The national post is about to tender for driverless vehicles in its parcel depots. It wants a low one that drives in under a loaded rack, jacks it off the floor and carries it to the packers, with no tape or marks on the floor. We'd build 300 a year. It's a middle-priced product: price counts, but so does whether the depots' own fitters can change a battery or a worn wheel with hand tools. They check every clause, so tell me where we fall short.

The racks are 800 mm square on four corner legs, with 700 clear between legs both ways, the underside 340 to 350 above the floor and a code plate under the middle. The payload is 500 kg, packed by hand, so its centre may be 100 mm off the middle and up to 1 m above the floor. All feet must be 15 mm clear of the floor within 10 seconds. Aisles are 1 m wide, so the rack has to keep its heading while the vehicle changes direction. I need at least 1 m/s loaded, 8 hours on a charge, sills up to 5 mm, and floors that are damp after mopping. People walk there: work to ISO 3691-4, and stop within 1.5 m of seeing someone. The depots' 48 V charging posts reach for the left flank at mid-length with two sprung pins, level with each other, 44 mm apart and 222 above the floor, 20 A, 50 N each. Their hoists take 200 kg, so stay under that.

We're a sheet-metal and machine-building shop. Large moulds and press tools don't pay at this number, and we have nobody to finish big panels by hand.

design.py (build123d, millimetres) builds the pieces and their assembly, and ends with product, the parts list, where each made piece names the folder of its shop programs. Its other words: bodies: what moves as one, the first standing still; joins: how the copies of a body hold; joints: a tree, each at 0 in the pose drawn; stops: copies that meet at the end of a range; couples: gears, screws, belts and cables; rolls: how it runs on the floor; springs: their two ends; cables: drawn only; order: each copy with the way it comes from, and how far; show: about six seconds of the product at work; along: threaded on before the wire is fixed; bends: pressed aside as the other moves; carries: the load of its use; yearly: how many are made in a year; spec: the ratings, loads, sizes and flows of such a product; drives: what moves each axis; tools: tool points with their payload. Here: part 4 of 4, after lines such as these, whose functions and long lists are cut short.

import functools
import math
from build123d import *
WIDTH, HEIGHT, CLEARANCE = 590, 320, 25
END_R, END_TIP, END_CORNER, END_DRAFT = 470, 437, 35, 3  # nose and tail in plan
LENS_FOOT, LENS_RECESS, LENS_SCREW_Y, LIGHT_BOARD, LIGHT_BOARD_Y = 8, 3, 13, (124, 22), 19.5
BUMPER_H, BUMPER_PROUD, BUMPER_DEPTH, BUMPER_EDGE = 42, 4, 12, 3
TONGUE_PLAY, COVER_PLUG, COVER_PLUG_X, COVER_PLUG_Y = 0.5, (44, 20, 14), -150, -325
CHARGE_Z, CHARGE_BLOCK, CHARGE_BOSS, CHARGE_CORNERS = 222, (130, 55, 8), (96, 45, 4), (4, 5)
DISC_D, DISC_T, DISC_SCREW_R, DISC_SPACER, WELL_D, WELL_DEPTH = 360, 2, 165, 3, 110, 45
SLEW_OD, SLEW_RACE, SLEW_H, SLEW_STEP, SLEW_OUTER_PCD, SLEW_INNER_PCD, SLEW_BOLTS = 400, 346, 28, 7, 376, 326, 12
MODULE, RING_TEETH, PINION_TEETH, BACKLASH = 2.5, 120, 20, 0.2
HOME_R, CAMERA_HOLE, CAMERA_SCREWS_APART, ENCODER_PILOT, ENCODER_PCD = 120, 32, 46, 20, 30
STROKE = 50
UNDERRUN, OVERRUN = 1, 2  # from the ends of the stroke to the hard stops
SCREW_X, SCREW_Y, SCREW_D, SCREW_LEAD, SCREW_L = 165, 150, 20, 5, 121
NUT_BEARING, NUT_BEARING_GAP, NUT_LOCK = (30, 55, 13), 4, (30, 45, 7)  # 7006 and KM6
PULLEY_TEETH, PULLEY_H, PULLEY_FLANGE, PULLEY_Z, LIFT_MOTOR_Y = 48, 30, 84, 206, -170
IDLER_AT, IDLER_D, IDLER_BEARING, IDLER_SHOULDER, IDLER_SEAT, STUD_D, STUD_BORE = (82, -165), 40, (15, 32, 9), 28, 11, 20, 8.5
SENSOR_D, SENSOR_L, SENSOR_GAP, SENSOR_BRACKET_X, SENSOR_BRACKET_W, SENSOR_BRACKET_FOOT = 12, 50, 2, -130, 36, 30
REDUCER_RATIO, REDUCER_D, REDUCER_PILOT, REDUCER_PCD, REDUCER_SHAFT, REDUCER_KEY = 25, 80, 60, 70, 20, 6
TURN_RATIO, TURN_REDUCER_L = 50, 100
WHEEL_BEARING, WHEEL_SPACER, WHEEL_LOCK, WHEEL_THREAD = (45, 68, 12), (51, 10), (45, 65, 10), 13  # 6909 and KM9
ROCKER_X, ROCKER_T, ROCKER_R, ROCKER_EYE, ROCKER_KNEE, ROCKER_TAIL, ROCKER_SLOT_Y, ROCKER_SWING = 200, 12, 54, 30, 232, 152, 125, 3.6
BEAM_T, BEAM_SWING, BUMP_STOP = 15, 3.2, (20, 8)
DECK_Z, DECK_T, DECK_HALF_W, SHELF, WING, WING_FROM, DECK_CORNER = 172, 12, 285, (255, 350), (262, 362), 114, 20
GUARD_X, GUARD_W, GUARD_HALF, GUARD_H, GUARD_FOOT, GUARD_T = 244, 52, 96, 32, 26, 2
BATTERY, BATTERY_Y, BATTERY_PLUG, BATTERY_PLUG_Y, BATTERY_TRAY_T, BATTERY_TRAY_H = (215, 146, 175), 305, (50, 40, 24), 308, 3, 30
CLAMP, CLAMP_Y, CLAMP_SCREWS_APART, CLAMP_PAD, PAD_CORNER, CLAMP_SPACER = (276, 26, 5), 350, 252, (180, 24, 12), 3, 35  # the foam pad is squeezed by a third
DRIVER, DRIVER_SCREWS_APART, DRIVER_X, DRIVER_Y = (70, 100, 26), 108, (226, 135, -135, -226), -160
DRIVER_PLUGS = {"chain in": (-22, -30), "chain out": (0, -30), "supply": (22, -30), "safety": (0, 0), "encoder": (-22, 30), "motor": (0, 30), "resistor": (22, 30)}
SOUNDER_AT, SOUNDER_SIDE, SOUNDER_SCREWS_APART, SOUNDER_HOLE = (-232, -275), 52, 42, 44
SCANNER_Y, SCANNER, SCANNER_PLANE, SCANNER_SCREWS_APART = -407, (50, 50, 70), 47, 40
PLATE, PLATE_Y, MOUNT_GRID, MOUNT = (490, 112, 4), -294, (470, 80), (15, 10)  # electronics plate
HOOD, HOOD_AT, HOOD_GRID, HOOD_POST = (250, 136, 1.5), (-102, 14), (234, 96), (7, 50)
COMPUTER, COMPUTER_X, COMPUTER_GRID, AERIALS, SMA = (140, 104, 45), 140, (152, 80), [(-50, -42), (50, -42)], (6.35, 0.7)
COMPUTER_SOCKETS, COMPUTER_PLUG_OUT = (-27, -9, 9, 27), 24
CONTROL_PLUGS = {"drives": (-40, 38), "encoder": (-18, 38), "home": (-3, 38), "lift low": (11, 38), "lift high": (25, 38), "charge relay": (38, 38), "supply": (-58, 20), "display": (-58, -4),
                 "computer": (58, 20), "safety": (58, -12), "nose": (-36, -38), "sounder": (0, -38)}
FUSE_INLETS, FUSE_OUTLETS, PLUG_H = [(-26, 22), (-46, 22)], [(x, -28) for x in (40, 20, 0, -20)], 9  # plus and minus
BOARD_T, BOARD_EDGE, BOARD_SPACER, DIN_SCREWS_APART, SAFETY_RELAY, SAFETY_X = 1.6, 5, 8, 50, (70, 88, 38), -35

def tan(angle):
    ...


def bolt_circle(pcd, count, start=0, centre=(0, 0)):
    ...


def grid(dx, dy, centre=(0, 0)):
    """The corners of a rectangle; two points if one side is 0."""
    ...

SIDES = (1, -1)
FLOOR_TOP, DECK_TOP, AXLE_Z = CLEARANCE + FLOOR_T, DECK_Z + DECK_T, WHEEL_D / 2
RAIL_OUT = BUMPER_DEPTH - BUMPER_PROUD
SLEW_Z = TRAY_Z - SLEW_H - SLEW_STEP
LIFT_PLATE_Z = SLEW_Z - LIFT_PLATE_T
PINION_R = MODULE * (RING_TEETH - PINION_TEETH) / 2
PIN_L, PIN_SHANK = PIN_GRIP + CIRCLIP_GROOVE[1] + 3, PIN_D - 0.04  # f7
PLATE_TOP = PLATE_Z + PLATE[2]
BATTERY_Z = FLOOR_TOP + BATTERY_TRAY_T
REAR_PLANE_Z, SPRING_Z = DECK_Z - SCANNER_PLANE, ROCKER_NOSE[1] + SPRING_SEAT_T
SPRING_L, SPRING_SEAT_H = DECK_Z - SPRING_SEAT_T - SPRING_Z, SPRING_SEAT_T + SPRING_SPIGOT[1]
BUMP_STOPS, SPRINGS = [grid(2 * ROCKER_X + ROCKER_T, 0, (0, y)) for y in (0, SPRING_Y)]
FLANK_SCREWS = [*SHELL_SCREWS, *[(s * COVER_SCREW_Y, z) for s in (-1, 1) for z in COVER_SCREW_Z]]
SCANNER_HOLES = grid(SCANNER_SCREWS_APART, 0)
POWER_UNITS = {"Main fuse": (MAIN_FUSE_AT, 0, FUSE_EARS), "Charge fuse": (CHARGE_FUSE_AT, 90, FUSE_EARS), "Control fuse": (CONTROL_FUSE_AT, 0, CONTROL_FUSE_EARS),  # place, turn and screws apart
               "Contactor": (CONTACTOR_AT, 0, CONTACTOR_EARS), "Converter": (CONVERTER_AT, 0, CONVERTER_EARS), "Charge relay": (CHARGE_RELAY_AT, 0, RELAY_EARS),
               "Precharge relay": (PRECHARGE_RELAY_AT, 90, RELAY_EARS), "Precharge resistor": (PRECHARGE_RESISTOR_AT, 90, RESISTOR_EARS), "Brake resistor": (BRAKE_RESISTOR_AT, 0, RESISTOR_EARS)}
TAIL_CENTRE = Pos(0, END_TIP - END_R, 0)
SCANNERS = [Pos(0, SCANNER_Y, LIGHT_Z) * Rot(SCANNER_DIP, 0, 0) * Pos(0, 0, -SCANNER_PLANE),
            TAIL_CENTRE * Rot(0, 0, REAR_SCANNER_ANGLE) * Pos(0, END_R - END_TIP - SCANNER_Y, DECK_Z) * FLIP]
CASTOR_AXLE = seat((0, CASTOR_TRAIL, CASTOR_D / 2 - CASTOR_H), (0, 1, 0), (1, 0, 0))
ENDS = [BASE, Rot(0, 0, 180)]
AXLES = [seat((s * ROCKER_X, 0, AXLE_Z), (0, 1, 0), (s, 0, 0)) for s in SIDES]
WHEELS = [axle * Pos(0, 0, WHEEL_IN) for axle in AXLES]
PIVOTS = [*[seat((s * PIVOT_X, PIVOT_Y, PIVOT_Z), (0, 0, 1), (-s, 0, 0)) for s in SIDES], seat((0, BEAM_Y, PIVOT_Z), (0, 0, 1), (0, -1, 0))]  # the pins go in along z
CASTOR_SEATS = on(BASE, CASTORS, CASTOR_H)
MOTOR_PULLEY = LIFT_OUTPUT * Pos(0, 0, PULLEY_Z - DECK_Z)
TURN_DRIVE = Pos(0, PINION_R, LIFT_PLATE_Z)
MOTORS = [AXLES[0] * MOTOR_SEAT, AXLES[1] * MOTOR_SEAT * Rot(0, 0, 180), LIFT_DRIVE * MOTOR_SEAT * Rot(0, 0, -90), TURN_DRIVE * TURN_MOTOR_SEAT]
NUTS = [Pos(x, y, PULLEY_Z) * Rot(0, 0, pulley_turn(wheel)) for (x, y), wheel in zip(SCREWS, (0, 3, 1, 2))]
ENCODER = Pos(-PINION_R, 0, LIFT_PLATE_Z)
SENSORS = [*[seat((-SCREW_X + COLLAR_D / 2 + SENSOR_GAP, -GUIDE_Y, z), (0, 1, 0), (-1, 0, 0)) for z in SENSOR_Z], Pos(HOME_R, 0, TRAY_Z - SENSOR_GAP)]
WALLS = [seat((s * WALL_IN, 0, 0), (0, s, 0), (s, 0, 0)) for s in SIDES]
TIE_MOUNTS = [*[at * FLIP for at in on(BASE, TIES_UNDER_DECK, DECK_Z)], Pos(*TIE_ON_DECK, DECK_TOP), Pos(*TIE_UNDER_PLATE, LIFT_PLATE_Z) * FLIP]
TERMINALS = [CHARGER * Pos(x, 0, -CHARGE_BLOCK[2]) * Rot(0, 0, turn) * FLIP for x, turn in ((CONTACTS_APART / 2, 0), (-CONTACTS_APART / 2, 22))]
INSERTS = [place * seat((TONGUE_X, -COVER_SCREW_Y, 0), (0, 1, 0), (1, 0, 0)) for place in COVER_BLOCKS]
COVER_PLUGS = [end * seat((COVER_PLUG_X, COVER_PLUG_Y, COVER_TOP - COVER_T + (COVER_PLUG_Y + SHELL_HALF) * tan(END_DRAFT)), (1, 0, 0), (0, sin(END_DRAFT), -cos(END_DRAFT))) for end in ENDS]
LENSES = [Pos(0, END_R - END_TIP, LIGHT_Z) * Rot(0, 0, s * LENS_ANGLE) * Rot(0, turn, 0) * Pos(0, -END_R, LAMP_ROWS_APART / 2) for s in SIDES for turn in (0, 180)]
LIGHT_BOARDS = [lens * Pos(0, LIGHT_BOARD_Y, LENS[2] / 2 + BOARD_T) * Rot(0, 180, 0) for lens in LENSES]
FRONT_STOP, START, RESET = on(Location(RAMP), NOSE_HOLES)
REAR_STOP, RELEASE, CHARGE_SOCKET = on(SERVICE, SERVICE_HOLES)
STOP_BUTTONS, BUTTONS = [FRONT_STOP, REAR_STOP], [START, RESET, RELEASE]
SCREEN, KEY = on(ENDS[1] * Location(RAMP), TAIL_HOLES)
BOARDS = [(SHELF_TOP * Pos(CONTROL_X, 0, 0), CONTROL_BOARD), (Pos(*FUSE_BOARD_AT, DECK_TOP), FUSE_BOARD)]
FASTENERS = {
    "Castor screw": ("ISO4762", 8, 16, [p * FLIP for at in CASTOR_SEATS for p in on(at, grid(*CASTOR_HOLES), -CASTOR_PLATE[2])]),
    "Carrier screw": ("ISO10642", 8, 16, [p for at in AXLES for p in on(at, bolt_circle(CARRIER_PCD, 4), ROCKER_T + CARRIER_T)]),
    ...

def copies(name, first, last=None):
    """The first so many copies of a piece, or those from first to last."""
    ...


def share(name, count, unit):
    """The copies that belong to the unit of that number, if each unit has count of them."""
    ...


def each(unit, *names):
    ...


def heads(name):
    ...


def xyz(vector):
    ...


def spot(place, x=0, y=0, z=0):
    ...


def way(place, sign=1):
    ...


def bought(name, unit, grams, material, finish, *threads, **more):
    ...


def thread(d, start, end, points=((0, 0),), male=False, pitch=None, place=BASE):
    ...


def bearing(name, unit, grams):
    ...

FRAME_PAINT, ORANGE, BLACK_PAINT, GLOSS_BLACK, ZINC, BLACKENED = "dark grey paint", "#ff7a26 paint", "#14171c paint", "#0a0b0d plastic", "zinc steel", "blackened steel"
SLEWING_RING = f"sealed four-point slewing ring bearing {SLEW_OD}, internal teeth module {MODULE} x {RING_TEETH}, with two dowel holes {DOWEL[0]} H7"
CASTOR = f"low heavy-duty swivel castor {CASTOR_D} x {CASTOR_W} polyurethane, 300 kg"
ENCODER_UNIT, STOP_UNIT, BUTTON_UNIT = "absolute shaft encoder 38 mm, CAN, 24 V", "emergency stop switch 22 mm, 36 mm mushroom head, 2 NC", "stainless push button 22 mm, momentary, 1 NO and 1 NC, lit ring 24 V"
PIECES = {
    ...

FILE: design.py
    **bought("Slewing ring outer", SLEWING_RING, 6700, "alloy steel 42CrMo4", BLACKENED),
    **bought("Slewing ring inner", SLEWING_RING, 4700, "alloy steel 42CrMo4", "grey steel", thread(8, SLEW_STEP + SLEW_H, SLEW_STEP + SLEW_H - 16, bolt_circle(SLEW_INNER_PCD, SLEW_BOLTS))),
    **bought("Castor plate", CASTOR, 390, "steel", ZINC),
    **bought("Castor fork", CASTOR, 420, "steel", ZINC),
    **bought("Castor wheel", CASTOR, 300, "polyurethane", "#b5482a plastic"),
    **bearing("Wheel bearing", "sealed ball bearing 6909-2RS, 45 x 68 x 12", 130),
    **bearing("Nut bearing", "sealed angular contact ball bearing 7006-2RS, 30 x 55 x 13", 115),
    **{f"Idler bearing {ring}": {"bought": "BEARING 6002"} for ring in ("inner", "outer")},
    **bought("Wheel lock nut", "bearing nut KM9, M45 x 1.5", 120, "steel", BLACKENED, thread(WHEEL_LOCK[0], 0, WHEEL_LOCK[2], pitch=1.5)),
    **bought("Hub lock nut", "bearing nut KM6, M30 x 1.5", 43, "steel", BLACKENED, thread(NUT_LOCK[0], 0, NUT_LOCK[2], pitch=1.5)),
    **bought("Ball bush", "long linear ball bushing LMFC20UU, 20 x 32 x 80, round centre flange", 260, "bearing steel", "bright steel"),
    **bought("Pivot bush", "flanged composite bush 20 x 23 x 16.5, flange 30", 16, "mild steel strip with sintered bronze and PTFE lining", "tin-plated steel"),
    **bought("Circlip", "shaft circlip DIN 471 20 x 1.2, groove 19 x 1.3", 1.3, "spring steel", "blackened spring steel"),
    **bought("Bump stop", "rubber bump stop 20 x 8 with M6 stud", 7, "rubber", "black rubber", thread(6, 0, 10, male=True)),
    **bought("Buffer", "polyurethane buffer 25 x 15 with M6 stud, 800 N/mm", 14, "polyurethane rubber", "#b5482a plastic", thread(6, 0, 10, male=True)),
    **bought("Rubber mount", "anti-vibration mount 15 x 10, M4 stud and tapped hole", 7, "rubber", "black rubber", thread(4, 0, -10, male=True), thread(4, MOUNT[1], MOUNT[1] - 4.5)),
    **bought("Hood post", "male-female hexagon standoff M4 x 50 + 8, 7 across flats", 17, "brass", "nickel", thread(4, 0, -8, male=True), thread(4, HOOD_POST[1], HOOD_POST[1] - 8)),
    **bought("End washer", "hardened thick washer DIN 6340, 8.4 x 23 x 4", 11, "steel C45", BLACKENED),
    **bought("Disc spacer", f"spacer sleeve 4.3 x 8 x {DISC_SPACER}, steel", 1, "steel", ZINC),
    **bought("Clamp spacer", f"spacer sleeve 6.4 x 12 x {CLAMP_SPACER}, steel", 10, "steel", ZINC),
    **bought("Board spacer", "round spacer M3 x 8, bore 3.2, outside 6, nylon", 0.2, "nylon", "white plastic"),
    "Tensioner washer": {"bought": "ISO7089 M8"},
    "Insert": {"bought": "INSERT M5x8"},
    "Set screw": {"bought": "ISO4026 M4x8"},
    "Dowel": {"bought": "ISO2338 8x20"},
    **{name: {"bought": f"{standard} M{d}x{length}", **({"finish": ORANGE} if name in ("Cover screw", "Shell screw") else {})} for name, (standard, d, length, _) in FASTENERS.items()},

    **bought("Battery", "lithium iron phosphate battery 48 V 20 Ah, 60 A, with protection board and thermistor", 10000, "steel", "#24405e paint"),
    **bought("Servo driver", "servo driver 48 V, 15 A, 35 A peak, CANopen, with 24 V logic supply, brake output, braking chopper, safe torque off, and a safety plug that passes the encoder's tracks on and takes a two-pole brake release", 290, "aluminium", "black paint"),
    **bought("Main fuse", "bolt-down fuse 58 V 60 A in its covered holder", 70, "PA6-GF30", "black plastic"),
    **bought("Charge fuse", "bolt-down fuse 58 V 30 A in its covered holder", 70, "PA6-GF30", "black plastic"),
    **bought("Control fuse", "blade fuse 58 V 5 A in its covered holder", 20, "PA6-GF30", "black plastic"),
    **bought("Contactor", "DC contactor 48 V 100 A with mirror contact, coil 24 V with suppressor", 190, "PA6-GF30", "black plastic"),
    **bought("Converter", "fused DC converter 48 V to 24 V, 5 A", 160, "aluminium", "aluminium"),
    **bought("Charge relay", "DC relay 60 V 30 A, coil 24 V with diode", 45, "PA6-GF30", "black plastic"),
    **bought("Precharge relay", "DC relay 60 V 30 A, coil 24 V with diode", 45, "PA6-GF30", "black plastic"),
    **bought("Precharge resistor", "wire-wound resistor 22 ohm 50 W in an aluminium case", 40, "aluminium", "aluminium"),
    **bought("Brake resistor", "wire-wound resistor 4.7 ohm 50 W in an aluminium case, 1200 J pulse", 40, "aluminium", "aluminium"),
    **bought("Computer", "fanless navigation computer 24 V 15 W, with Wi-Fi, Ethernet and CAN", 750, "aluminium", "grey paint", thread(SMA[0], COMPUTER[2], COMPUTER[2] + 8, AERIALS, True, SMA[1])),
    **bought("Aerial", "stub aerial 2.4 and 5 GHz, SMA", 6, "ABS", "black plastic", thread(SMA[0], 0, 8, pitch=SMA[1])),
    **bought("DIN rail", "top hat rail 35 x 7.5, EN 60715, 82 long", 27, "steel", ZINC),
    **bought("Safety relay", "programmable safety relay 24 V with speed monitor: ten two-channel inputs, two sine and cosine encoder inputs, twelve tested outputs, manual and automatic reset, delays and contactor feedback", 320, "PA6", "yellow plastic"),
    **bought("Laser scanner", "safety laser scanner 24 V 3 W, 270 degrees, 20 m, Ethernet, with four protective fields on two monitored complementary input pairs", 130, "PC", "black plastic", thread(3, 0, 7, SCANNER_HOLES)),
    **bought("Camera", "code reading camera 24 V 3 W with ring light, Ethernet", 110, "aluminium", "black paint", thread(3, 0, -7, grid(CAMERA_SCREWS_APART, 0))),
    **bought("Encoder case", ENCODER_UNIT, 90, "aluminium", "aluminium", thread(3, 0, -7, bolt_circle(ENCODER_PCD, 3, 60))),
    **bought("Encoder shaft", ENCODER_UNIT, 25, "stainless steel", "stainless steel"),
    **bought("Proximity sensor", "inductive proximity sensor M12, 4 mm, 24 V PNP", 25, "nickel brass", "nickel", thread(SENSOR_D, 0, -SENSOR_L, male=True, pitch=1)),
    **bought("Sensor nut", "sensor nut M12 x 1, 17 across flats", 4, "nickel brass", "nickel", thread(SENSOR_D, 0, 4, pitch=1)),
    **bought("Sounder", "warning sounder 24 V 60 mA, 90 dB, with its own tone generator, flange 52", 60, "steel", "black paint"),
    **bought("Tape switch", "safety tape switch 14 x 4, 690 long, four wires, bends to a radius of 25", 48, "PVC", "yellow plastic"),
    **bought("Stop button body", STOP_UNIT, 14, "PA6", "black plastic", thread(22, 0, -13, male=True, pitch=1.5)),
    **bought("Stop button head", STOP_UNIT, 12, "PA6", "#e8223c plastic"),
    **bought("Stop button nut", STOP_UNIT, 4, "PA6", "grey plastic", thread(22, 0, 4, pitch=1.5)),
    **bought("Stop button contacts", STOP_UNIT, 28, "PA6", "grey plastic"),
    **bought("Button body", BUTTON_UNIT, 29, "stainless steel 304", "stainless steel", thread(22, 0, -16, male=True, pitch=1)),
    **bought("Button cap", BUTTON_UNIT, 5, "stainless steel 304", "stainless steel"),
    **bought("Panel nut", "panel nut M22 x 1, 26 across flats", 6, "nickel brass", "nickel", thread(22, 0, 4, pitch=1)),
    **bought("Display", "status display 24 V 3 W, CAN, for one 22 mm hole", 140, "PC", "#2b3038 plastic", thread(22, 0, -18, male=True, pitch=1)),
    **bought("Key switch", "key switch 22 mm, 60 V 5 A", 45, "zinc", "black plastic", thread(22, 0, -16, male=True, pitch=1)),
    **bought("Charge socket", "touch-proof charging socket with cap, two poles, 60 V 20 A, for a 22 mm hole", 30, "PA6", "black plastic", thread(22, 0, -16, male=True, pitch=1)),
    **bought("Cover plug", "keyed and latched plug and socket, 12 poles, 5 A, on an adhesive pad", 14, "PA6", "black plastic"),
    **bought("Shell pad", "self-adhesive EPDM washer 6.6 x 20 x 1.5", 0.5, "rubber", "black rubber"),
    **bought("Wiper", "self-adhesive felt strip 10 x 3, 1790 long", 16, "felt", "black rubber"),
    **bought("Seam strip", "self-adhesive EPDM sponge strip 10 x 6, 560 long", 5, "foam", "black rubber"),
    **bought("Tie mount", "cable tie mount 22 x 15.5 x 9.4 for an M4 screw", 2, "nylon", "white plastic"),
    **bought("Deck edge strip", "self-adhesive rubber strip 16 x 1.5, 190 long", 6, "rubber", "black rubber"),
    **bought("Web edge strip", "self-adhesive rubber strip 9 x 1.5, 375 long", 6, "rubber", "black rubber"),
    **bought("Grommet", "push-in rubber cable bush for an 8 mm hole, bore 5", 0.4, "rubber", "black rubber"),
    **bought("Ring terminal", "crimp cable lug M5, 6 mm2", 3, "copper", "tin"),
}

HANDS = {1: "left", 2: "right"}
CORNERS = {1: "rear left", 2: "rear right", 3: "front left", 4: "front right"}


def castor_parts(k):
    return [*each(k, "Castor pad", "Castor plate"), *share("Castor screw", 4, k)]


def pivot_parts(k):
    return [f"Pivot boss-{k}", *share("Pivot bush", 2, k)]

BODIES = {
    "frame": ["Floor plate-1"],
    **{f"{hand} rocker": [*each(k, "Rocker", "Spring seat", "Seat screw", "Wheel carrier", "Bearing spacer", "Wheel lock nut", "Reducer case", "Servo case"), *pivot_parts(k), *castor_parts(k), *share("Wheel bearing inner", 2, k),
                          *share("Carrier screw", 4, k), *share("Reducer screw", 4, k), *share("Motor screw", 4, k)] for k, hand in HANDS.items()},
    **{f"{hand} wheel": [*each(k, "Wheel hub", "Tyre", "Drive flange", "Reducer output"), *share("Wheel bearing outer", 2, k), *share("Flange screw", 6, k)] for k, hand in HANDS.items()},
    **{f"{hand} rotor": each(k, "Servo rotor", "Reducer input") for k, hand in HANDS.items()},
    "cross beam": ["Cross beam-1", *pivot_parts(3), *castor_parts(3), *castor_parts(4)],
    **{f"{corner} fork": [f"Castor fork-{k}"] for k, corner in CORNERS.items()},
    **{f"{corner} castor": [f"Castor wheel-{k}"] for k, corner in CORNERS.items()},
    "lifting plate": [*each(1, "Lifting plate", "Slewing ring outer", "Turn reducer case", "Turn servo case", "Encoder case", "Camera"), "Proximity sensor-3", *each(4, "Tie mount", "Tie mount screw"), *share("Sensor nut", 2, 3), *share("Motor screw", 4, 4),
                      *[c for name in ("Ball screw", "Guide shaft", "Stop collar", "End washer") for c in copies(name, 4)], *copies("Dowel", 2),
                      *[c for name in ("Guide screw", "Collar screw", "Tang screw", "Turn reducer screw", "Instrument screw", "Slewing ring screw") for c in heads(name)]],
    **{f"nut {k}": [*each(k, "Ball nut", "Nut pulley", "Nut hub", "Hub lock nut"), *share("Nut bearing inner", 2, k), *share("Nut screw", 6, k)] for k in range(1, 5)},
    "motor pulley": ["Motor pulley-1", "Reducer output-3", "End washer-5", "Pulley screw-1"],
    "lift rotor": each(3, "Servo rotor", "Reducer input"),
    "idler": ["Idler roller-1", *copies("Idler bearing outer", 2)],
    "turntable": [*each(1, "Tray", "Slewing ring inner", "Load ring", "Skirt", "Ring mat", "Centre disc", "Well", "Well window"), *copies("Ring washer", 6), *copies("Disc spacer", 4), *heads("Tray screw"), *heads("Ring screw"), *heads("Small ring screw"), *heads("Disc screw")],
    "turn pinion": [*each(1, "Turn pinion", "Turn reducer output", "Pinion screw"), "End washer-7"],
    "turn rotor": each(1, "Turn servo rotor", "Turn reducer input"),
    "encoder pinion": each(1, "Encoder pinion", "Encoder shaft", "Set screw"),
    "stop button": ["Stop button head-1"],
    "rear stop button": ["Stop button head-2"],
    "start button": ["Button cap-1"],
    "reset button": ["Button cap-2"],
    "release button": ["Button cap-3"],
}


def joined(kind, one, *others):
    return [[other, one, kind] for other in others]


CORNER_WALLS = ["Mirrored side wall-1", "Side wall-2", "Side wall-1", "Mirrored side wall-2"]  # front left and right, rear left and right
JOINS = [
    *joined("weld", "Floor plate-1", "Front bulkhead-1", "Rear bulkhead-1", "Battery tray-1", *CORNER_WALLS, *copies("Spine web", 2), *copies("Rocker lug", 4), *copies("Beam lug", 2), *copies("Bumper rail", 2)),
    *[j for gusset in copies("Beam gusset", 2) for j in joined("weld", gusset, "Floor plate-1", "Front bulkhead-1", *copies("Beam lug", 2))],
    *joined("weld", "Front bulkhead-1", *CORNER_WALLS[:2], *copies("Spine web", 2), *[f"Deck block-{k}" for k in (1, 2, 5, 6)]),
    *joined("weld", "Rear bulkhead-1", *CORNER_WALLS[2:], *copies("Spine web", 2), *copies("Rocker lug", 4), *[f"Deck block-{k}" for k in (3, 4, 7, 8)]),
    *[j for k, (wall, strip) in enumerate(zip(CORNER_WALLS, (2, 3, 1, 4)), 1) for j in joined("weld", wall, f"Deck block-{k}", f"Bay strip-{strip}")],
    *[j for k in HANDS for j in joined("weld", f"Spine web-{k}", f"Deck block-{k + 4}", f"Deck block-{k + 6}")],
    *[j for k in HANDS for j in joined("weld", f"Rocker-{k}", *each(k, "Pivot boss", "Castor pad"))],
    *joined("weld", "Cross beam-1", "Pivot boss-3", *copies("Castor pad", 3, 4)),
    *[j for k in (1, 2, 3) for j in joined("press", f"Pivot boss-{k}", *share("Pivot bush", 2, k))],
    *[[f"Circlip-{k}", f"Pivot pin-{k}", "snap"] for k in (1, 2, 3)],
    *[j for k in HANDS for j in joined("press", f"Wheel hub-{k}", *share("Wheel bearing outer", 2, k)) + joined("overmould", f"Wheel hub-{k}", f"Tyre-{k}")],
    *[j for k in range(1, 5) for j in joined("press", f"Nut hub-{k}", *share("Nut bearing inner", 2, k))],
    *joined("press", "Idler roller-1", *copies("Idler bearing outer", 2)),
    ["Skirt-1", "Load ring-1", "weld"], ["Ring mat-1", "Load ring-1", "glue"], ["Well-1", "Centre disc-1", "weld"], ["Well window-1", "Well-1", "glue"],
    *joined("press", "Slewing ring outer-1", *copies("Dowel", 2)),
    *joined("glue", "Floor plate-1", *copies("Floor cover", 3)),
    *joined("glue", "Shell-1", "Wiper-1", *copies("Seam strip", 2)),
    *[[pad, f"{'Side wall' if y > 0 else 'Mirrored side wall'}-{k}", "glue"] for k in HANDS for pad, (y, _) in zip(share("Shell pad", len(FLANK_SCREWS), k), FLANK_SCREWS)],
    *joined("glue", "Nose-1", *copies("Cover block", 4), *copies("Lens", 4), "Cover plug-1"),
    *joined("glue", "Tail-1", *copies("Cover block", 5, 8), "Cover plug-2"),
    *[[f"Insert-{k}", f"Cover block-{k}", "press"] for k in range(1, 9)],  # knurled, and melted in hot
    *[j for k in (1, 2) for j in joined("glue", f"Bumper rail-{k}", *each(k, "Bumper", "Tape switch"), *share("Bumper corner", 2, k)) + joined("glue", f"Bumper-{k}", *share("Bumper corner", 2, k))],
    *[j for k in (1, 2) for j in ([f"Deck edge strip-{k}", "Lift deck-1", "glue"], [f"Web edge strip-{k}", f"Spine web-{k}", "glue"], [f"Grommet-{k}", f"Bumper rail-{k}", "press"])],
    ["Clamp pad-1", "Battery clamp-1", "glue"], ["Safety relay-1", "DIN rail-1", "snap"],
]
X, Y, Z = [1, 0, 0], [0, 1, 0], [0, 0, 1]
AFT, AHEAD, UP, DOWN = Y, [0, -1, 0], Z, [0, 0, -1]


def hinge(body, carrier, place, axis=None, **more):
    return {"name": body, "type": "hinge", "on": carrier, "moves": body, "at": spot(place), "axis": axis or way(place), **more}


def push(body, place, travel, **more):
    return {"name": body, "type": "slide", "on": "frame", "moves": body, "at": spot(place), "axis": way(place, -1), "range": [0, travel], **more}


# Rated for a load whose centre lies within 100 of the turntable's axis and 1000 of the floor, and for floor steps of 5, which it crosses rolling.
# The drive wheels carry 43% of vehicle and centred load. With the load at its worst place the lighter one needs a friction of 0.26 on the drivers' loaded ramp of 0.5 m/s2,
# and under the brakes, which give the same. The frame stays on its three pins on that ramp, and up to 0.85 m/s2 sideways, which the controller keeps to in curves; beyond that it leans onto the buffers.
JOINTS = [
    *[hinge(f"{hand} rocker", "frame", PIVOTS[k - 1], X, range=[-ROCKER_SWING, ROCKER_SWING], holds_by="load") for k, hand in HANDS.items()],
    *[hinge(f"{hand} wheel", f"{hand} rocker", WHEELS[k - 1], X) for k, hand in HANDS.items()],
    *[hinge(f"{hand} rotor", f"{hand} rocker", MOTORS[k - 1]) for k, hand in HANDS.items()],
    hinge("cross beam", "frame", PIVOTS[2], Y, range=[-BEAM_SWING, BEAM_SWING], holds_by="load"),
    *[hinge(f"{corner} fork", f"{HANDS[k]} rocker" if k in HANDS else "cross beam", CASTOR_SEATS[k - 1]) for k, corner in CORNERS.items()],
    *[hinge(f"{corner} castor", f"{corner} fork", CASTOR_SEATS[k - 1] * CASTOR_AXLE) for k, corner in CORNERS.items()],
    {"name": "lift", "type": "slide", "on": "frame", "moves": "lifting plate", "at": [0, 0, LIFT_PLATE_Z], "axis": Z, "range": [-UNDERRUN, STROKE + OVERRUN]},
    *[hinge(f"nut {k}", "frame", NUTS[k - 1]) for k in range(1, 5)],
    hinge("motor pulley", "frame", MOTOR_PULLEY),
    hinge("lift rotor", "frame", MOTORS[2]),
    hinge("idler", "frame", Pos(*IDLER_AT, PULLEY_Z)),
    hinge("turntable", "lifting plate", Pos(0, 0, SLEW_Z)),
    hinge("turn pinion", "lifting plate", TURN_DRIVE),
    hinge("turn rotor", "lifting plate", MOTORS[3]),
    hinge("encoder pinion", "lifting plate", ENCODER),
    *[push(name, STOP_BUTTONS[k - 1], 4, holds_by=each(k, "Stop button body", "Stop button head")) for k, name in enumerate(("stop button", "rear stop button"), 1)],
    *[push(f"{name} button", at, 3) for name, at in zip(("start", "reset", "release"), BUTTONS)],
]
STOPS = [
    {"joint": "lift", "at": -UNDERRUN, "between": ["Lifting plate-1", "Stop pillar-1"]},
    {"joint": "lift", "at": STROKE + OVERRUN, "between": ["Stop collar-1", "Ball bush-1"]},
    *[{"joint": f"{hand} rocker", "at": s * ROCKER_SWING, "between": [f"Rocker-{k}", f"{stop}-{k}"]} for k, hand in HANDS.items() for s, stop in ((1, "Buffer"), (-1, "Bump stop"))],
    *[{"joint": "cross beam", "at": s * BEAM_SWING, "between": ["Cross beam-1", f"Buffer-{k}"]} for s, k in ((-1, 3), (1, 4))],
]
COUPLES = [
    *[{"follows": f"{hand} rotor", "drive": f"{hand} wheel", "ratio": REDUCER_RATIO, "between": each(k, "Reducer input", "Reducer output"), "unit": True} for k, hand in HANDS.items()],
    *[{"follows": f"nut {k}", "drive": "lift", "ratio": -360 / SCREW_LEAD, "between": each(k, "Ball nut", "Ball screw"), "unit": True} for k in range(1, 5)],
    *[{"follows": f"nut {k}", "drive": "nut 1", "between": [f"Nut pulley-{k}", "Nut pulley-1"], "belt": "Belt-1"} for k in (2, 3, 4)],
    {"follows": "motor pulley", "drive": "nut 1", "between": ["Motor pulley-1", "Nut pulley-1"], "belt": "Belt-1"},
    {"follows": "idler", "drive": "nut 1", "between": ["Idler roller-1", "Nut pulley-1"], "belt": "Belt-1", "crossed": True},  # the belt isn't crossed: the idler runs on its back
    {"follows": "lift rotor", "drive": "motor pulley", "ratio": REDUCER_RATIO, "between": each(3, "Reducer input", "Reducer output"), "unit": True},
    *[{"follows": f"{name.lower()} pinion", "drive": "turntable", "ratio": RING_TEETH / PINION_TEETH, "between": [f"{name} pinion-1", "Slewing ring inner-1"]} for name in ("Turn", "Encoder")],
    {"follows": "turn rotor", "drive": "turn pinion", "ratio": TURN_RATIO, "between": each(1, "Turn reducer input", "Turn reducer output"), "unit": True},
]
DRIVES = [  # 1.27 N m at the 400 W motors, whose brakes are of 0.67, and 0.64 at the 200 W one; the drivers' current limits keep the lift and the turntable below what these give
    *[{"joint": f"{hand} wheel", "by": each(k, "Servo case", "Servo rotor"), "rated": 28, "peak": 80, "speed": 720, "brake": True} for k, hand in HANDS.items()],
    {"joint": "lift", "by": each(3, "Servo case", "Servo rotor"), "rated": 7500, "peak": 12000, "speed": 10, "brake": True},
    {"joint": "turntable", "by": each(1, "Turn servo case", "Turn servo rotor"), "rated": 150, "peak": 230, "speed": 60, "brake": True},
]


def cable(d, finish, *corners):
    """From plug to plug by way of corners, each rounded to four diameters; a body's name among them holds for the corners after it."""
    body, route = "frame", []
    for corner in corners:
        body, route = (corner, route) if isinstance(corner, str) else (body, route + [(body, Vector(corner))])
    legs = [b - a for (_, a), (_, b) in zip(route, route[1:])]
    backs = [0, *[4 * d * tan(a.get_angle(b) / 2) for a, b in zip(legs, legs[1:])], 0]
    through = [(*route[0], legs[0])]
    for k in range(1, len(legs)):
        back = backs[k] * min(1, *[(legs[i].length - 1) / (backs[i] + backs[i + 1]) for i in (k - 1, k)])
        through += [(route[k][0], route[k][1] + leg.normalized() * back * side, leg) for leg, side in ((legs[k - 1], -1), (legs[k], 1))]
    through.append((*route[-1], legs[-1]))
    return {"d": d, "finish": finish, "through": [[body, xyz(at), xyz(leg.normalized())] for body, at, leg in through]}


def rise(at, z):
    """Straight up from a plug to the height z; reversed, straight down onto it."""
    return [tuple(at), (at[0], at[1], z)]


def drop(at, z):
    return rise(at, z)[::-1]


def control(name):
    return spot(BOARDS[0][0], *CONTROL_PLUGS[name], BOARD_SPACER + BOARD_T + PLUG_H)


def fused(at):
    return spot(BOARDS[1][0], *at, BOARD_SPACER + BOARD_T + PLUG_H)


def driver(k, name):
    """Driver 1 runs the left wheel, 2 the turntable, 3 the lift, 4 the right wheel."""
    x, y = DRIVER_PLUGS[name]
    return DRIVER_X[k - 1] + x, DRIVER_Y + y, FLOOR_TOP + DRIVER[2] + 10


def safety(x, row, up=24, out=19):
    """Straight into the front or the rear row of terminals."""
    return [(SAFETY_X + x, PLATE_Y + row * (SAFETY_RELAY[1] / 2 + reach), PLATE_TOP + up) for reach in (out, 0)]


def socket(k, out=22):
    """Straight into a plug of the computer."""
    return [(COMPUTER_X - COMPUTER[0] / 2 - COMPUTER_PLUG_OUT - reach, PLATE_Y + COMPUTER_SOCKETS[k - 1], PLATE_TOP + 20) for reach in (out, 0)]


def behind(place, depth, further, x=0):
    return [spot(place, x, 0, -depth), spot(place, x, 0, -depth - further)]


def pack(side, y, out=36):
    """Sideways out of the battery's plug."""
    return [(side * (BATTERY_PLUG[0] / 2 + reach), BATTERY_PLUG_Y + y, PACK_TOP - BATTERY_PLUG[2] / 2) for reach in (0, out)]


def scanner(k, y, out=24):
    return [spot(SCANNERS[k - 1], -SCANNER[0] / 2 - reach, y, 15) for reach in (0, out)]


def round_wing(x, y, z, up):
    """Under the right wing to the side wall, and up between the two."""
    return [(-x, 320, z), (-x, y, z), (-x, y, up)]


def over_pack(y):
    """The tail's leads cross above the battery's way out."""
    return [(x, y, PACK_TOP + BATTERY_TRAY_H + 12) for x in (100, -100)]


def cover_plug(k, side, y, z=7, out=22):
    """Straight into an end of a cover's plug."""
    return [spot(COVER_PLUGS[k - 1], side * (COVER_PLUG[0] / 2 + reach), y, z) for reach in (out, 0)]


def service_loop(k, y):
    """Out of a cover's plug, down and back: slack enough to stand the cover 200 off before it is unplugged."""
    return [*cover_plug(k, -1, y, 7, 45)[::-1], spot(COVER_PLUGS[k - 1], -COVER_PLUG[0] / 2 - 45, y, 48)]


def lamp_plug(k, x=0, out=14):
    return [spot(LIGHT_BOARDS[k - 1], x, LIGHT_BOARD[1] / 2 + reach, BOARD_T + 2.5) for reach in (0, out)]


def feed(k, lane, y):
    """From the fuse board along the left wheel guard, to where it turns down through the deck."""
    return [*rise(fused(FUSE_OUTLETS[k - 1]), 238), (lane, 200 - 4 * k, 238), (lane, 105, GUARD_RUN), (lane, y, GUARD_RUN)]


def right_guard(lane, tier=0, rear=150, front=-200):
    """Forward along the right wheel guard, in a bundle of two tiers."""
    return [(-lane, y, GUARD_RUN + 6 * tier) for y in (rear, front)]


def lift_loop(x):
    """Hangs from the lifting plate through the deck's window, and runs on under the belt."""
    return ["lifting plate", (x, 30, 150), "frame", (x, -60, 150), (x, -60, DECK_RUN), (x, -112, DECK_RUN), (x - 30, -140, DECK_RUN)]


GUARD_RUN, DECK_RUN, PACK_TOP, TAPE_Z = DECK_TOP + GUARD_H + 3.6, DECK_TOP + 12, BATTERY_Z + BATTERY[2] + BATTERY_PLUG[2], CLEARANCE + BUMPER_H / 2
RED, BLACK, POWER, SIGNAL, NETWORK, STOP_LINE = "red rubber", "black rubber", "orange rubber", "grey rubber", "green rubber", "yellow rubber"

# Rails
#   48 V, 60 A: battery > main fuse > contactor > fuse board (10 mm2, ring lugs); four fuses of 20, 10, 15 and 20 A > the drivers (2 x 2.5 mm2 on XT60, 30 A peak).
#   48 V, 5 A: battery > control fuse > key switch > converter (1.5 mm2).
#   Precharge, 2.5 A at most: control fuse > precharge relay > 22 ohm > the contactor's load side. The contactor closes 0.4 s later, on a full bus.
#   48 V, 20 A: charge contacts > charge relay > charge fuse > battery (6 mm2). The charge socket goes to that fuse past the relay (2.5 mm2), and so wakes a flat pack.
#   24 V, 5 A: converter > control board > computer, safety relay, sensors, lamps, and the drivers' logic, encoders and brakes.   3.3 V, 0.5 A: made on the control board.
# Loads and inputs
#   Each motor with its brake: its driver's motor plug. Each motor's encoder: the same driver's encoder plug. Brake resistor: driver 1, whose chopper holds the bus under 58 V.
#   Drivers: one chain from the control board, with 24 V, CAN and the safety relay's two torque-off channels.
#   Safety plugs of drivers 1 and 4: a lead each to the safety relay, with that wheel's sine and cosine tracks and both poles of its brake release. Those of drivers 2 and 3 stay empty.
#   Both scanners' fields: the safety relay, two channels each. The relay chooses the field by the two wheels' measured speed and direction, over two complementary pairs
#     to each scanner, which stops on any other state. The longest field ends 0.5 m beyond the stopping point of 1 m. The microcontroller has no part in this.
#     The fields for travel take in the places of a skew rack's legs, and so stop the vehicle; only those for turning on the spot leave them out.
#     With a rack aboard they must also reach past its 400 to each side; the relay still lacks the lift sensors for that.
#     A broken field ramps the motors down under power, and only then is the torque taken off. The contactor stays closed, and the vehicle goes on 2 s after the field is clear.
#   Both stop buttons and both tape switches: the safety relay, two channels each. The motors brake, then torque-off lines and contactor drop and the brakes close, until reset is pressed.
#   Contactor's coil and mirror contact, and the precharge relay's coil: the safety relay, one cable.
#   Release button, 1 NO and 1 NC: the safety relay. With a stop latched and both wheels at rest, a fresh press opens the wheels' brakes alone, so that the vehicle can be pushed.
#     They close when it is let go, when a stop button is struck anew, or above 0.5 m/s. The brakes of lift and turntable open only under their own drivers' torque.
#   Ring encoder and display: CAN and 24 V from the control board. Battery data: CAN, by way of the display.
#   Home sensor, two lift sensors, start and reset buttons: inputs of the control board. Light bars, sounder and charge relay: its outputs.
#   Scanners and camera: Ethernet to the computer, which feeds the camera. There is no fan.
# Each moving loop is tied to its tie mount, and the long runs to the wheel guards, the hood's posts and the lined windows; the ties are not drawn
CABLES = [
    # battery, fuses and contactor
    cable(6, RED, *pack(-1, -12), (-96, 302, 244), *drop((-140, 302, 216), 244)),
    cable(6, RED, *rise((-140, 258, 216), 238), (-231, 257, 238)),
    cable(6, RED, *rise((-235, 279, 242), 268), (-196, 240, 262), (-160, 222, 232), (-100, 220, 222), (-72, 220, DECK_TOP + 3.5), (112, 220, DECK_TOP + 3.5), (146, 240, 228), (160, 272, 240), *drop(fused(FUSE_INLETS[0]), 240)),
    cable(6, BLACK, *pack(1, -12), (105, 300, 240), *drop(fused(FUSE_INLETS[1]), 240)),
    cable(7, POWER, *feed(1, 256, -186), (256, -186, 110), (248, -190, 90), driver(1, "supply")),
    cable(7, POWER, *feed(2, 248, -176), (248, -176, 117), *drop(driver(2, "supply"), 117)),
    cable(7, POWER, *feed(3, 240, -166), (240, -166, 117), (100, -118, 117), (-84, -118, 117), *drop(driver(3, "supply"), 117)),
    cable(7, POWER, *feed(4, 232, -156), (232, -156, 117), (100, -109, 117), (-100, -109, 117), *drop(driver(4, "supply"), 117)),
    cable(4, POWER, (226, 147, 192), (224, 130, 192), (224, 112, GUARD_RUN), (224, -120, GUARD_RUN), (228, -147, GUARD_RUN), (228, -147, 150), (248, -130, 110), driver(1, "resistor")),
    # precharge
    cable(3, RED, *rise((-183, 266, 208), 222), (-196, 232, 222), (-196, 219, 206), (-215, 219, 206)),
    cable(3, RED, (-215, 209, 195), (-178, 209, 195)),
    cable(3, RED, (-122, 215, 193), (-106, 215, 193), (-108, 226, 208), (-120, 240, 224), (-120, 279, 230), (-205, 279, 238), (-231, 279, 238)),
    # charging
    cable(5, RED, spot(TERMINALS[0], 23, 0, 3), (276, 90, CHARGE_Z), (274, 120, 205), (274, 145, 205)),
    cable(5, RED, *rise((272, 172, 214), 250), (258, 310, 250), *drop((206, 340, 216), 246)),
    cable(5, RED, *rise((162, 340, 216), 240), (110, 322, 232), *pack(1, 12)[::-1]),
    cable(5, BLACK, spot(TERMINALS[1], 23, 0, 3), spot(TERMINALS[1], 38, 0, 3), (276, 80, 236), (281, 170, 236), (272, 313, 233), (110, 311, 230), *pack(1, 0)[::-1]),
    cable(4, RED, *behind(CHARGE_SOCKET, 26, 24, 4), (-164, 318, 200), (-164, 246, 200), (-150, 212, 202), (-100, 208, 202), (-72, 212, 196), (120, 212, 196), (226, 222, 204), (264, 206, 232), *drop((264, 172, 214), 232)),
    cable(4, BLACK, *behind(CHARGE_SOCKET, 26, 34, -4), (-110, 326, 230), *pack(-1, 14)[::-1]),
    # the controls' supply
    cable(3, RED, *pack(-1, -3), (-110, 314, 222), (-160, 314, 222), *drop((-183, 290, 208), 222)),
    cable(3, RED, *service_loop(2, -2), *over_pack(321), *drop((-183, 276, 208), 250)),
    cable(5, RED, *behind(KEY, 34, 20), (66, 358, 252), (66, 334, 292), *cover_plug(2, 1, 3, 10)),
    cable(3, RED, *service_loop(2, 2), *over_pack(325), (-190, 296, 256), (-268, 300, 248), (-283, 236, 248), (-278, 214, 200), (-278, 189, 200)),
    cable(3, BLACK, *pack(-1, 5), (-112, 318, 218), (-118, 240, 212), (-190, 200, 206), (-200, 180, 200), (-219, 180, 200)),
    cable(5, BLACK, (-270, 135, 200), (-270, 120, 202), *right_guard(258, 0, 100, -225), (-240, -274, 238), *drop(control("supply"), 238)),
    # motors and their encoders
    *[cable(7, POWER, f"{hand} rocker", spot(MOTORS[k], 12, 37, -20), spot(MOTORS[k], 12, 37, -10), (s * 88, 25, 156), "frame", (s * 76, -45, 158), (s * 76, -98, 158), *drop(driver(n, "motor"), 146))
      for k, hand, s, n in ((0, "left", 1, 1), (1, "right", -1, 4))],
    *[cable(5, SIGNAL, f"{hand} rocker", spot(MOTORS[k], -10, 37, -123), spot(MOTORS[k], -10, 37, -110), (s * 68, 110, 146), (s * 68, 40, 150), "frame", (s * 66, -45, 158), (s * 66, -106, 158), (s * 165, -116, 134), (driver(n, "encoder")[0] - s * 14, -116, 134), *drop(driver(n, "encoder"), 100))
      for k, hand, s, n in ((0, "left", 1, 1), (1, "right", -1, 4))],
    cable(7, POWER, spot(MOTORS[2], 3, 37, -30), (-30, -85, 114), (-95, -99, 104), *drop(driver(3, "motor"), 104)),
    cable(5, SIGNAL, spot(MOTORS[2], -10, 37, -123), (-10, -15, 114), (-42, -40, 104), (-42, -70, 80), (-42, -102, 80), (-125, -102, 88), *drop(driver(3, "encoder"), 92)),
    cable(7, POWER, "lifting plate", spot(MOTORS[3], 3, 37, -30), (30, 88, 126), (30, 50, 122), "frame", (30, -50, 150), (36, -92, 132), (95, -98, 104), *drop(driver(2, "motor"), 104)),
    cable(5, SIGNAL, "lifting plate", spot(MOTORS[3], -10, 42, -103), (10, 62, 53), (43, 52, 52), "frame", (43, -50, 92), (43, -106, 86), *drop(driver(2, "encoder"), 90)),
    # the drivers' chain
    cable(6, NETWORK, *rise(control("drives"), 240), (-234, -186, 240), (-234, -186, 130), (-248, -190, 100), driver(4, "chain in")),
    cable(6, NETWORK, *rise(driver(4, "chain out"), 95), (-192, -208, 95), *drop(driver(3, "chain in"), 95)),
    cable(6, NETWORK, *rise(driver(3, "chain out"), 130), (-84, -117, 128), (84, -117, 128), *drop(driver(2, "chain in"), 128)),
    cable(6, NETWORK, *rise(driver(2, "chain out"), 95), (170, -208, 95), *drop(driver(1, "chain in"), 95)),
    # sensors
    cable(5, NETWORK, "lifting plate", (-12, 18, 240), (-12, 40, 240), *lift_loop(-12), (-42, -226, DECK_RUN), (29, -222, DECK_RUN), (29, -244, 218), *socket(4, 17)),
    cable(4, SIGNAL, "lifting plate", (-PINION_R + 19, 0, 240), (-70, 0, 240), (-36, 30, 240), *lift_loop(-36), (-66, -222, DECK_RUN), (-163, -216, DECK_RUN), (-163, -216, 236), *drop(control("encoder"), 236)),
    cable(4, SIGNAL, "lifting plate", *behind(SENSORS[2], SENSOR_L, 20), (60, 52, 231), (-24, 52, 231), *lift_loop(-24), (-54, -228, DECK_RUN), (-148, -222, DECK_RUN), (-148, -216, 236), *drop(control("home"), 236)),
    cable(4, SIGNAL, *behind(SENSORS[0], SENSOR_L, 54), (-37, -70, 118), (-20, -70, 140), (-20, -70, DECK_RUN - 6), (-72, -122, DECK_RUN - 6), (-85, -212, DECK_RUN - 6), (-134, -212, DECK_RUN - 6), (-134, -212, 236), *drop(control("lift low"), 236)),
    cable(4, SIGNAL, *behind(SENSORS[1], SENSOR_L, 59), (-32, -72, DECK_RUN - 6), (-82, -118, DECK_RUN - 6), (-92, -207, DECK_RUN - 6), (-120, -208, DECK_RUN), (-120, -208, 236), *drop(control("lift high"), 236)),
    cable(5, NETWORK, *scanner(1, -8, 34), (-59, -372, 180), (24, -372, 180), (24, -362, 218), *socket(1)),
    cable(5, NETWORK, *scanner(2, -4, 60), *round_wing(279, 248, 157, 230), (-259, 208, 226), *right_guard(258, 1, 156, -237), (-215, -237, 206), (-60, -236, 206), (6, -236, 206), (6, -270, 216), *socket(2, 40)),
    # the stop circuit
    cable(5, STOP_LINE, *scanner(1, 10), (-49, -392, 222), *safety(4, -1, 24, 26)),
    cable(5, STOP_LINE, *scanner(2, 4, 56), *round_wing(271, 258, 157, 238), (-252, 215, 236), *right_guard(252, 1, 150, -231), *safety(-8, 1, 28)),
    cable(4, STOP_LINE, spot(FRONT_STOP, -10, 0, -34), spot(FRONT_STOP, -40, 0, -34), (-50, -335, 290), *cover_plug(1, 1, -6, 4)),
    cable(4, STOP_LINE, *service_loop(1, -4), (-47, -319, 262), (-47, -368, 262), *safety(-12, -1, 24, 30)),
    cable(4, STOP_LINE, *behind(REAR_STOP, 42, 22), (-203, 225, 246), *right_guard(246, 1, 150, -225), *safety(24, 1, 28, 25)),
    cable(4, STOP_LINE, (0, RAIL_OUT - END_TIP, TAPE_Z), (0, -400, TAPE_Z), (0, -388, 100), (-15, -364, 140), *safety(20, -1, 24, 26)),
    cable(4, STOP_LINE, (0, END_TIP - RAIL_OUT, TAPE_Z), (0, 404, TAPE_Z), *[spot(TAIL_CENTRE * Rot(0, 0, a), 0, END_R - 17, TAPE_Z + 12) for a in (11, 20, 29)], *round_wing(275, 238, TAPE_Z + 12, 218),
          *right_guard(252, 0, 196, -231), *safety(-24, 1, 21)),
    cable(5, STOP_LINE, (-235, 247, 222), (-235, 215, 222), *right_guard(246, 0, 170, -225), *safety(8, 1, 21, 25)),
    cable(3, STOP_LINE, (-250, 253, 204), (-268, 240, 204), (-268, 215, 204), (-249, 215, 204)),
    cable(5, STOP_LINE, *rise(control("safety"), 241), (-100, -366, 241), *safety(-28, -1, 24, 28)),
    cable(4, STOP_LINE, *behind(RELEASE, 37, 20), (-168, 300, 246), (-190, 244, 246), (-196, 214, 232), (-232, 170, 222), *right_guard(240, 0, 130, -200), (-240, -231, 212), *safety(-24, 1, 14)),
    cable(5, STOP_LINE, *safety(31, 1, 28, 21)[::-1], (236, -222, 226), (236, -188, 226), (236, -188, 104), *drop(driver(1, "safety"), 96)),
    cable(5, STOP_LINE, *safety(-8, 1, 14, 25)[::-1], (-227, -225, 212), (-227, -166, 212), *drop(driver(4, "safety"), 110)),
    # computer, covers, sounder and charge relay
    cable(5, SIGNAL, *rise(control("computer"), 238), (-70, -229, 238), (23, -229, 238), (23, -258, 232), *socket(3, 23)),
    cable(5, SIGNAL, *service_loop(2, 7), *over_pack(330), (-170, 316, 268), (-258, 300, 254), (-266, 226, 254), *right_guard(264, 0, 160, -240), (-264, -298, 238), *drop(control("display"), 238)),
    cable(4, SIGNAL, *service_loop(2, -7), (90, 316, 260), *drop((0, BATTERY_PLUG_Y + 6, PACK_TOP), 254)),
    cable(5, SIGNAL, *behind(SCREEN, 18, 24), (36, 350, 270), (44, 324, 296), *cover_plug(2, 1, -5, 5)),
    cable(5, SIGNAL, *service_loop(1, 4), (-130, -327, 262), (-130, -368, 262), (-181, -368, 236), *drop(control("nose"), 236)),
    cable(3, SIGNAL, *behind(START, 37, 12), (-66, -356, 258), (-60, -332, 290), *cover_plug(1, 1, 0, 10)),
    cable(3, SIGNAL, *behind(RESET, 37, 12), (60, -356, 258), (20, -335, 290), *cover_plug(1, 1, 0, 4)),
    *[cable(1.5, core, *lamp_plug(k + 1, x, out), *lamp_plug(k, 2 + x, out)[::-1]) for k in (1, 3) for core, x, out in ((RED, 1, 14), (BLACK, -1, 20))],
    cable(4, SIGNAL, *lamp_plug(1, -2), (70, -366, 240), (20, -345, 284), *cover_plug(1, 1, 6, 4)),
    cable(4, SIGNAL, *lamp_plug(3, -2), (-70, -376, 240), (-56, -345, 284), *cover_plug(1, 1, 6, 10)),
    cable(4, SIGNAL, *rise(control("sounder"), 234), (-145, -364, 234), (-190, -364, 150), (-225, -320, 125), *drop((*SOUNDER_AT, FLOOR_TOP + 30), 110)),
    cable(4, SIGNAL, *rise(control("charge relay"), 236), (-96, -220, 240), (230, -220, 240), (264, -195, 230), (264, -105, GUARD_RUN), (264, 105, GUARD_RUN), (263, 125, 205), (263, 145, 205)),
]


def put(names, towards=UP, travel=40, **more):
    return {"put": [names] if isinstance(names, str) else names, "from": towards, "travel": travel, **more}


def first(*names):
    return {"put": list(names)}


def drive_in(name, names=None):
    """One step for the screws of a kind that go in the same way."""
    _, _, length, places = FASTENERS[name]
    names = names or heads(name)
    return put(names, way(places[int(names[0].rsplit("-", 1)[1]) - 1]), length + 2)


def unit(name, steps, towards=UP, travel=40):
    return [{"group": name, "steps": steps}, put(f"@{name}", towards, travel)]


def gearmotor(name, k, parts, motor, towards, travel):
    return unit(name, [first(*parts), put(motor, way(MOTORS[k - 1], -1)), drive_in("Motor screw", share("Motor screw", 4, k))], towards, travel)


def castor_steps(k):
    return [put(each(k, "Castor plate", "Castor fork", "Castor wheel"), DOWN), drive_in("Castor screw", share("Castor screw", 4, k))]


def bush_steps(k):
    return [put(bush, way(PIVOTS[k - 1], s), 20) for bush, s in zip(share("Pivot bush", 2, k), SIDES)]


def pin_steps(k):
    reach = 45 if k in HANDS else 75
    out = [(PIN_L + reach) * v for v in way(PIVOTS[k - 1], -1)]  # through the hole in the side wall or the bulkhead
    return [{"put": [f"Pivot pin-{k}"], "path": [out] if k in HANDS else [out, [0, 0, DECK_Z]]}, put(f"Circlip-{k}", way(PIVOTS[k - 1]), 8), put(f"Keeper screw-{k}", way(PIVOTS[k - 1], -1), reach + 15)]


def rings(name, k):
    return each(k, f"{name} inner", f"{name} outer")


def wheel_steps(k, hand):
    """Through the bay of the finished chassis, as when a worn wheel is changed."""
    out, inward = way(AXLES[k - 1]), way(AXLES[k - 1], -1)
    tyre = {"put": [f"Tyre-{k}"], "in_place": "poured"}  # injection moulded onto the hub
    wheel = [first(f"Wheel hub-{k}"), tyre, put(rings("Wheel bearing", 2 * k - 1), inward), put(f"Bearing spacer-{k}", out), put(rings("Wheel bearing", 2 * k), out)]
    return [*unit(f"{hand} wheel", wheel, out, 80), put(f"Wheel lock nut-{k}", out), put(f"Drive flange-{k}", out, 60), drive_in("Flange screw", share("Flange screw", 6, k)),
            *(unit("charge plate", CHARGE_STEPS, out, 25) if hand == "left" else [put("Bay plate-1", out, 10)]), drive_in("Bay screw", share("Bay screw", 4, k))]


def rocker_steps(k, hand):
    out, inward = way(AXLES[k - 1]), way(AXLES[k - 1], -1)
    return [*unit(f"{hand} rocker", [
        first(f"Rocker-{k}"), put(f"Pivot boss-{k}", out), put(f"Castor pad-{k}", DOWN), *bush_steps(k),
        put(f"Wheel carrier-{k}", out), drive_in("Carrier screw", share("Carrier screw", 4, k)),
        *gearmotor(f"{hand} gearmotor", k, each(k, "Reducer case", "Reducer output", "Reducer input"), each(k, "Servo case", "Servo rotor"), inward, 80), drive_in("Reducer screw", share("Reducer screw", 4, k)),
        *castor_steps(k), put(f"Spring seat-{k}", UP, 10), drive_in("Seat screw", [f"Seat screw-{k}"])], UP, 300), *pin_steps(k), put(f"Rocker spring-{k}", UP, 90)]


def nut_steps(k):
    """The hub stands on its flange on the anvil, and a sleeve presses each bearing on by its inner ring, so the balls take no force."""
    return unit(f"nut unit {k}", [
        first(f"Nut hub-{k}"), put(rings("Nut bearing", 2 * k - 1), DOWN), put(f"Nut housing-{k}", DOWN, 60), put(rings("Nut bearing", 2 * k), DOWN), put(f"Hub lock nut-{k}", DOWN)], UP, 60)


def sensor_steps(k, towards):
    front, back = share("Sensor nut", 2, k)
    return [*unit(f"sensor {k}", [first(f"Proximity sensor-{k}"), put(back, way(SENSORS[k - 1]), SENSOR_L)], towards, 45), put(front, way(SENSORS[k - 1]), 45)]


def panel_steps(parts, nut, place):
    return [put(parts, way(place), 45), put(nut, way(place, -1), 40)]


def stop_steps(k):
    return [*panel_steps(each(k, "Stop button body", "Stop button head"), f"Stop button nut-{k}", STOP_BUTTONS[k - 1]), put(f"Stop button contacts-{k}", way(STOP_BUTTONS[k - 1], -1), 10)]


def button_steps(k):
    return panel_steps(each(k, "Button body", "Button cap"), f"Panel nut-{k}", BUTTONS[k - 1])


def cover_steps(k, name, towards, fittings):
    """A cover is wired on the bench, plugged in on its service loop, and held by four screws through the flanks."""
    blocks = share("Cover block", 4, k)
    inward = [-v for v in towards]
    steps = [first(f"{name}-1"), put(blocks, inward, 50), put(f"Cover plug-{k}", DOWN, 10)]
    steps += [put(f"Insert-{n}", way(INSERTS[n - 1]), 10) for n in range(4 * k - 3, 4 * k + 1)]
    return [*unit(name.lower(), steps + fittings, towards, 160), *[drive_in("Cover screw", share("Cover screw", 4, k)[side::2]) for side in (0, 1)]]


def light_steps(k):
    return unit(f"light bar {k}", [first(f"Lens-{k}"), put(f"Light board-{k}", way(LIGHT_BOARDS[k - 1], -1), 10), drive_in("Light screw", share("Light screw", 2, k))], xyz(Plane(LENSES[k - 1]).y_dir), 30)


def tie_steps(first_one, last):
    return [put(copies("Tie mount", first_one, last), way(TIE_MOUNTS[last - 1]), 10), drive_in("Tie mount screw", copies("Tie mount screw", first_one, last))]


def bumper_steps(k, towards):
    """The corners are glued to the extruded length on the bench."""
    corners = [put(corner, xyz(Plane(ENDS[k - 1]).x_dir * s), 20) for corner, s in zip(share("Bumper corner", 2, k), SIDES)]
    return [put(f"Tape switch-{k}", towards, 30), *unit(f"bumper {k}", [first(f"Bumper-{k}"), *corners], towards, 30)]


def board_steps(k, name):
    return [put(share("Board spacer", 4, k)), put(f"{name}-1"), drive_in("Board screw", share("Board screw", 4, k))]


CHARGE_STEPS = [
    first("Charge plate-1"), put("Charge block-1", [-1, 0, 0], 10), drive_in("Charge block screw"),
    put(copies("Charge contact", 2), X, 15), put(copies("Ring terminal", 2), [-1, 0, 0], 10), drive_in("Contact screw"),
]
LIFTING_PLATE_STEPS = [
    first("Lifting plate-1"), put(copies("Guide shaft", 4), DOWN), drive_in("Guide screw"),
    *gearmotor("turn gearmotor", 4, each(1, "Turn reducer case", "Turn reducer output", "Turn reducer input"), each(1, "Turn servo case", "Turn servo rotor"), DOWN, 60), drive_in("Turn reducer screw"),
    put(each(1, "Encoder case", "Encoder shaft"), DOWN), put("Camera-1", DOWN), drive_in("Instrument screw"), *sensor_steps(3, DOWN), *tie_steps(4, 4),
    put("Encoder pinion-1"), put("Set screw-1", X, 10), put("Turn pinion-1"), put("End washer-7"), drive_in("Pinion screw"),
    *unit("slewing ring", [first(*each(1, "Slewing ring outer", "Slewing ring inner")), put(copies("Dowel", 2), DOWN, 20)], UP, 50), drive_in("Slewing ring screw"),
]

LIFT_STEPS = [
    first("Lift deck-1"), put([*copies("Bump stop", 2), *copies("Buffer", 4)], DOWN, 12), put(copies("Deck edge strip", 2), UP, 20), *tie_steps(1, 2), *tie_steps(3, 3),
    put(copies("Splash plate", 2), DOWN, 10), drive_in("Splash screw"), put(copies("Spring seat", 3, 4), DOWN, 10), drive_in("Seat screw", copies("Seat screw", 3, 4)),
    *[step for k in range(1, 5) for step in nut_steps(k)], drive_in("Housing screw"),
    put(copies("Ball bush", 4), UP, 50), drive_in("Bush screw"), put(copies("Stop pillar", 2)), drive_in("Pillar screw"),
    *gearmotor("lift gearmotor", 3, each(3, "Reducer case", "Reducer output", "Reducer input"), each(3, "Servo case", "Servo rotor"), DOWN, 80), drive_in("Lift reducer screw"),
    put("Motor pulley-1", UP, 50), put("End washer-5"), drive_in("Pulley screw"), put(copies("Nut pulley", 4)),
    *[put(each(k, "Ball nut", "Ball screw"), UP, 130) for k in range(1, 5)], drive_in("Nut screw"),
    {"put": ["Belt-1"], "in_place": "wound"},  # the endless belt is laid slack over the flanges, and the idler tightens it
    put("Tensioner plate-1", AFT, 20), put(copies("Tensioner washer", 2)), drive_in("Tensioner screw"), put("Idler stud-1", UP, 50),
    *unit("idler", [first("Idler roller-1"), put(rings("Idler bearing", 1), DOWN), put("Idler spacer-1"), put(rings("Idler bearing", 2))], UP, 45), put("End washer-6"), drive_in("Idler screw"),
    *unit("lifting plate", LIFTING_PLATE_STEPS, UP, 230), put(copies("End washer", 4)), drive_in("Tang screw"), put(copies("Stop collar", 4), DOWN, 10), drive_in("Collar screw"),
    *unit("sensor bracket", [first("Sensor bracket-1"), *sensor_steps(1, X), *sensor_steps(2, X)], X, 15), drive_in("Bracket screw"),
]
ORDER = [
    first("Floor plate-1"), put(copies("Spine web", 2)), put("Front bulkhead-1", AHEAD, 10), put("Rear bulkhead-1", AFT, 10),
    *[put(each(k, "Side wall", "Mirrored side wall"), way(WALLS[k - 1]), 10) for k in HANDS], put(copies("Bay strip", 4), UP, 140),
    put([*copies("Rocker lug", 4), *copies("Beam lug", 2)], UP, 150), put(copies("Beam gusset", 2), UP, 150), put(copies("Deck block", 8)), put(copies("Bumper rail", 2), UP, 50), put("Battery tray-1"),
    {"put": copies("Floor cover", 3), "path": [[0, 0, 10], [0, -20, 0], [0, 0, 140]]}, put(copies("Web edge strip", 2), X, 10), put("Grommet-1", AFT, 5), put("Grommet-2", AHEAD, 5),
    *[step for k, hand in HANDS.items() for step in rocker_steps(k, hand)],
    *unit("cross beam", [first("Cross beam-1"), put("Pivot boss-3", AHEAD), put(copies("Castor pad", 3, 4), DOWN), *bush_steps(3), *castor_steps(3), *castor_steps(4)], UP, 300), *pin_steps(3),
    put(copies("Servo driver", 4), UP, 150), drive_in("Driver screw"), put("Sounder-1"), drive_in("Sounder screw"),
    *unit("front scanner", [first("Scanner stand-1"), put("Laser scanner-1", way(SCANNERS[0])), drive_in("Scanner screw")]), drive_in("Stand screw"),
    # with the frame on stands the rockers hang, and the lift's weight seats their springs
    *unit("lift", LIFT_STEPS, UP, 270), drive_in("Deck screw"), {"put": ["Laser scanner-2"], "path": [[0, 0, -5], [0, 90, 0]]}, drive_in("Rear scanner screw"),
    put("Service panel-1"), drive_in("Service screw"), *stop_steps(2), *button_steps(3), *panel_steps("Charge socket-1", "Panel nut-6", CHARGE_SOCKET),
    put(each(1, *POWER_UNITS)), drive_in("Power screw"), *board_steps(2, "Fuse board"), put(copies("Wheel guard", 2)), drive_in("Guard screw"),
    put(copies("Rubber mount", 4), UP, 12),
    *unit("electronics", [first("Electronics plate-1"), put(each(1, "Computer", "DIN rail")), drive_in("Shelf screw"), put("Safety relay-1", UP, 12), put(copies("Aerial", 2)), *board_steps(1, "Control board"),
                          put(copies("Hood post", 4), UP, 10)]), drive_in("Mount screw"), put("Hood-1", UP, 10), drive_in("Hood screw"),
    *[step for k, hand in HANDS.items() for step in wheel_steps(k, hand)],
    *[step for k, towards in ((1, AHEAD), (2, AFT)) for step in bumper_steps(k, towards)],
    put("Tray-1"), drive_in("Tray screw"),
    *unit("load ring", [first("Load ring-1"), put("Skirt-1", DOWN), put("Ring mat-1")], UP, 70), put(copies("Ring washer", 6)), drive_in("Ring screw"), drive_in("Small ring screw"),
    put(copies("Disc spacer", 4)), *unit("centre disc", [first("Centre disc-1"), put("Well-1", DOWN), put("Well window-1", DOWN, 10)], UP, 60), drive_in("Disc screw"),
    # the shell goes on over the finished turntable, and the battery in through the open tail, as in service
    *[put(share("Shell pad", len(FLANK_SCREWS), k), way(WALLS[k - 1]), 10) for k in HANDS],
    *unit("shell", [first("Shell-1"), put("Wiper-1", DOWN), put("Seam strip-1", AHEAD, 10), put("Seam strip-2", AFT, 10)], UP, 300), *[drive_in("Shell screw", share("Shell screw", 2, k)) for k in HANDS],
    {"put": ["Battery-1"], "path": [[0, 0, BATTERY_TRAY_H + 3], [0, BATTERY[1] + 70, 0]]},
    put(copies("Clamp spacer", 2)), *unit("battery clamp", [first("Battery clamp-1"), put("Clamp pad-1", DOWN)]), drive_in("Clamp screw"),
    *cover_steps(1, "Nose", AHEAD, [*[step for k in range(1, 5) for step in light_steps(k)], *stop_steps(1), *button_steps(1), *button_steps(2)]),
    *cover_steps(2, "Tail", AFT, [*panel_steps("Display-1", "Panel nut-4", SCREEN), *panel_steps("Key switch-1", "Panel nut-5", KEY)]),
]

product = {
    "name": "SLAM jacking AGV, 500 kg",
    "yearly": 300,
    "pieces": PIECES,
    "bodies": BODIES,
    "joins": JOINS,
    "joints": JOINTS,
    "stops": STOPS,
    "bends": [[f"Buffer-{k}", f"Rocker-{k}" if k in HANDS else "Cross beam-1"] for k in range(1, 5)],
    "springs": [{"copy": f"Rocker spring-{k}", "from": ["frame", [*SPRINGS[k - 1], SPRING_Z + SPRING_L]], "to": [f"{hand} rocker", [*SPRINGS[k - 1], SPRING_Z]]} for k, hand in HANDS.items()],
    "couples": COUPLES,
    "rolls": {"along": AHEAD, "wheels": [*[[f"{hand} wheel", f"Tyre-{k}"] for k, hand in HANDS.items()], *[[f"{corner} castor", f"Castor wheel-{k}"] for k, corner in CORNERS.items()]]},
    "drives": DRIVES,
    "tools": [{"on": "Ring mat-1", "at": [0, 0, HEIGHT], "payload_kg": 500}],  # to hoist the empty vehicle, M8 eye bolts take the place of four ring screws
    "cables": CABLES,
    "order": ORDER,
    "show": [
        {"move": {"roll": 500}, "light": True, "seconds": 1.4},
        {"move": {"lift": STROKE}, "seconds": 1.4},
        {"move": {"turntable": 180}, "seconds": 1.6},
        {"move": {"roll": 0}, "seconds": 1.2},
        {"move": {"lift": 0}, "seconds": 1},
    ],
    "carries": [{"on": ["Ring mat-1"], "newtons": 4905}],
    "spec": {
        "size": [2 * (END_TIP + BUMPER_PROUD), WIDTH + 2 * BUMPER_PROUD, HEIGHT],
        "grams": 150000,
        "volts": 48,
        "run_hours": 8,
    },
}
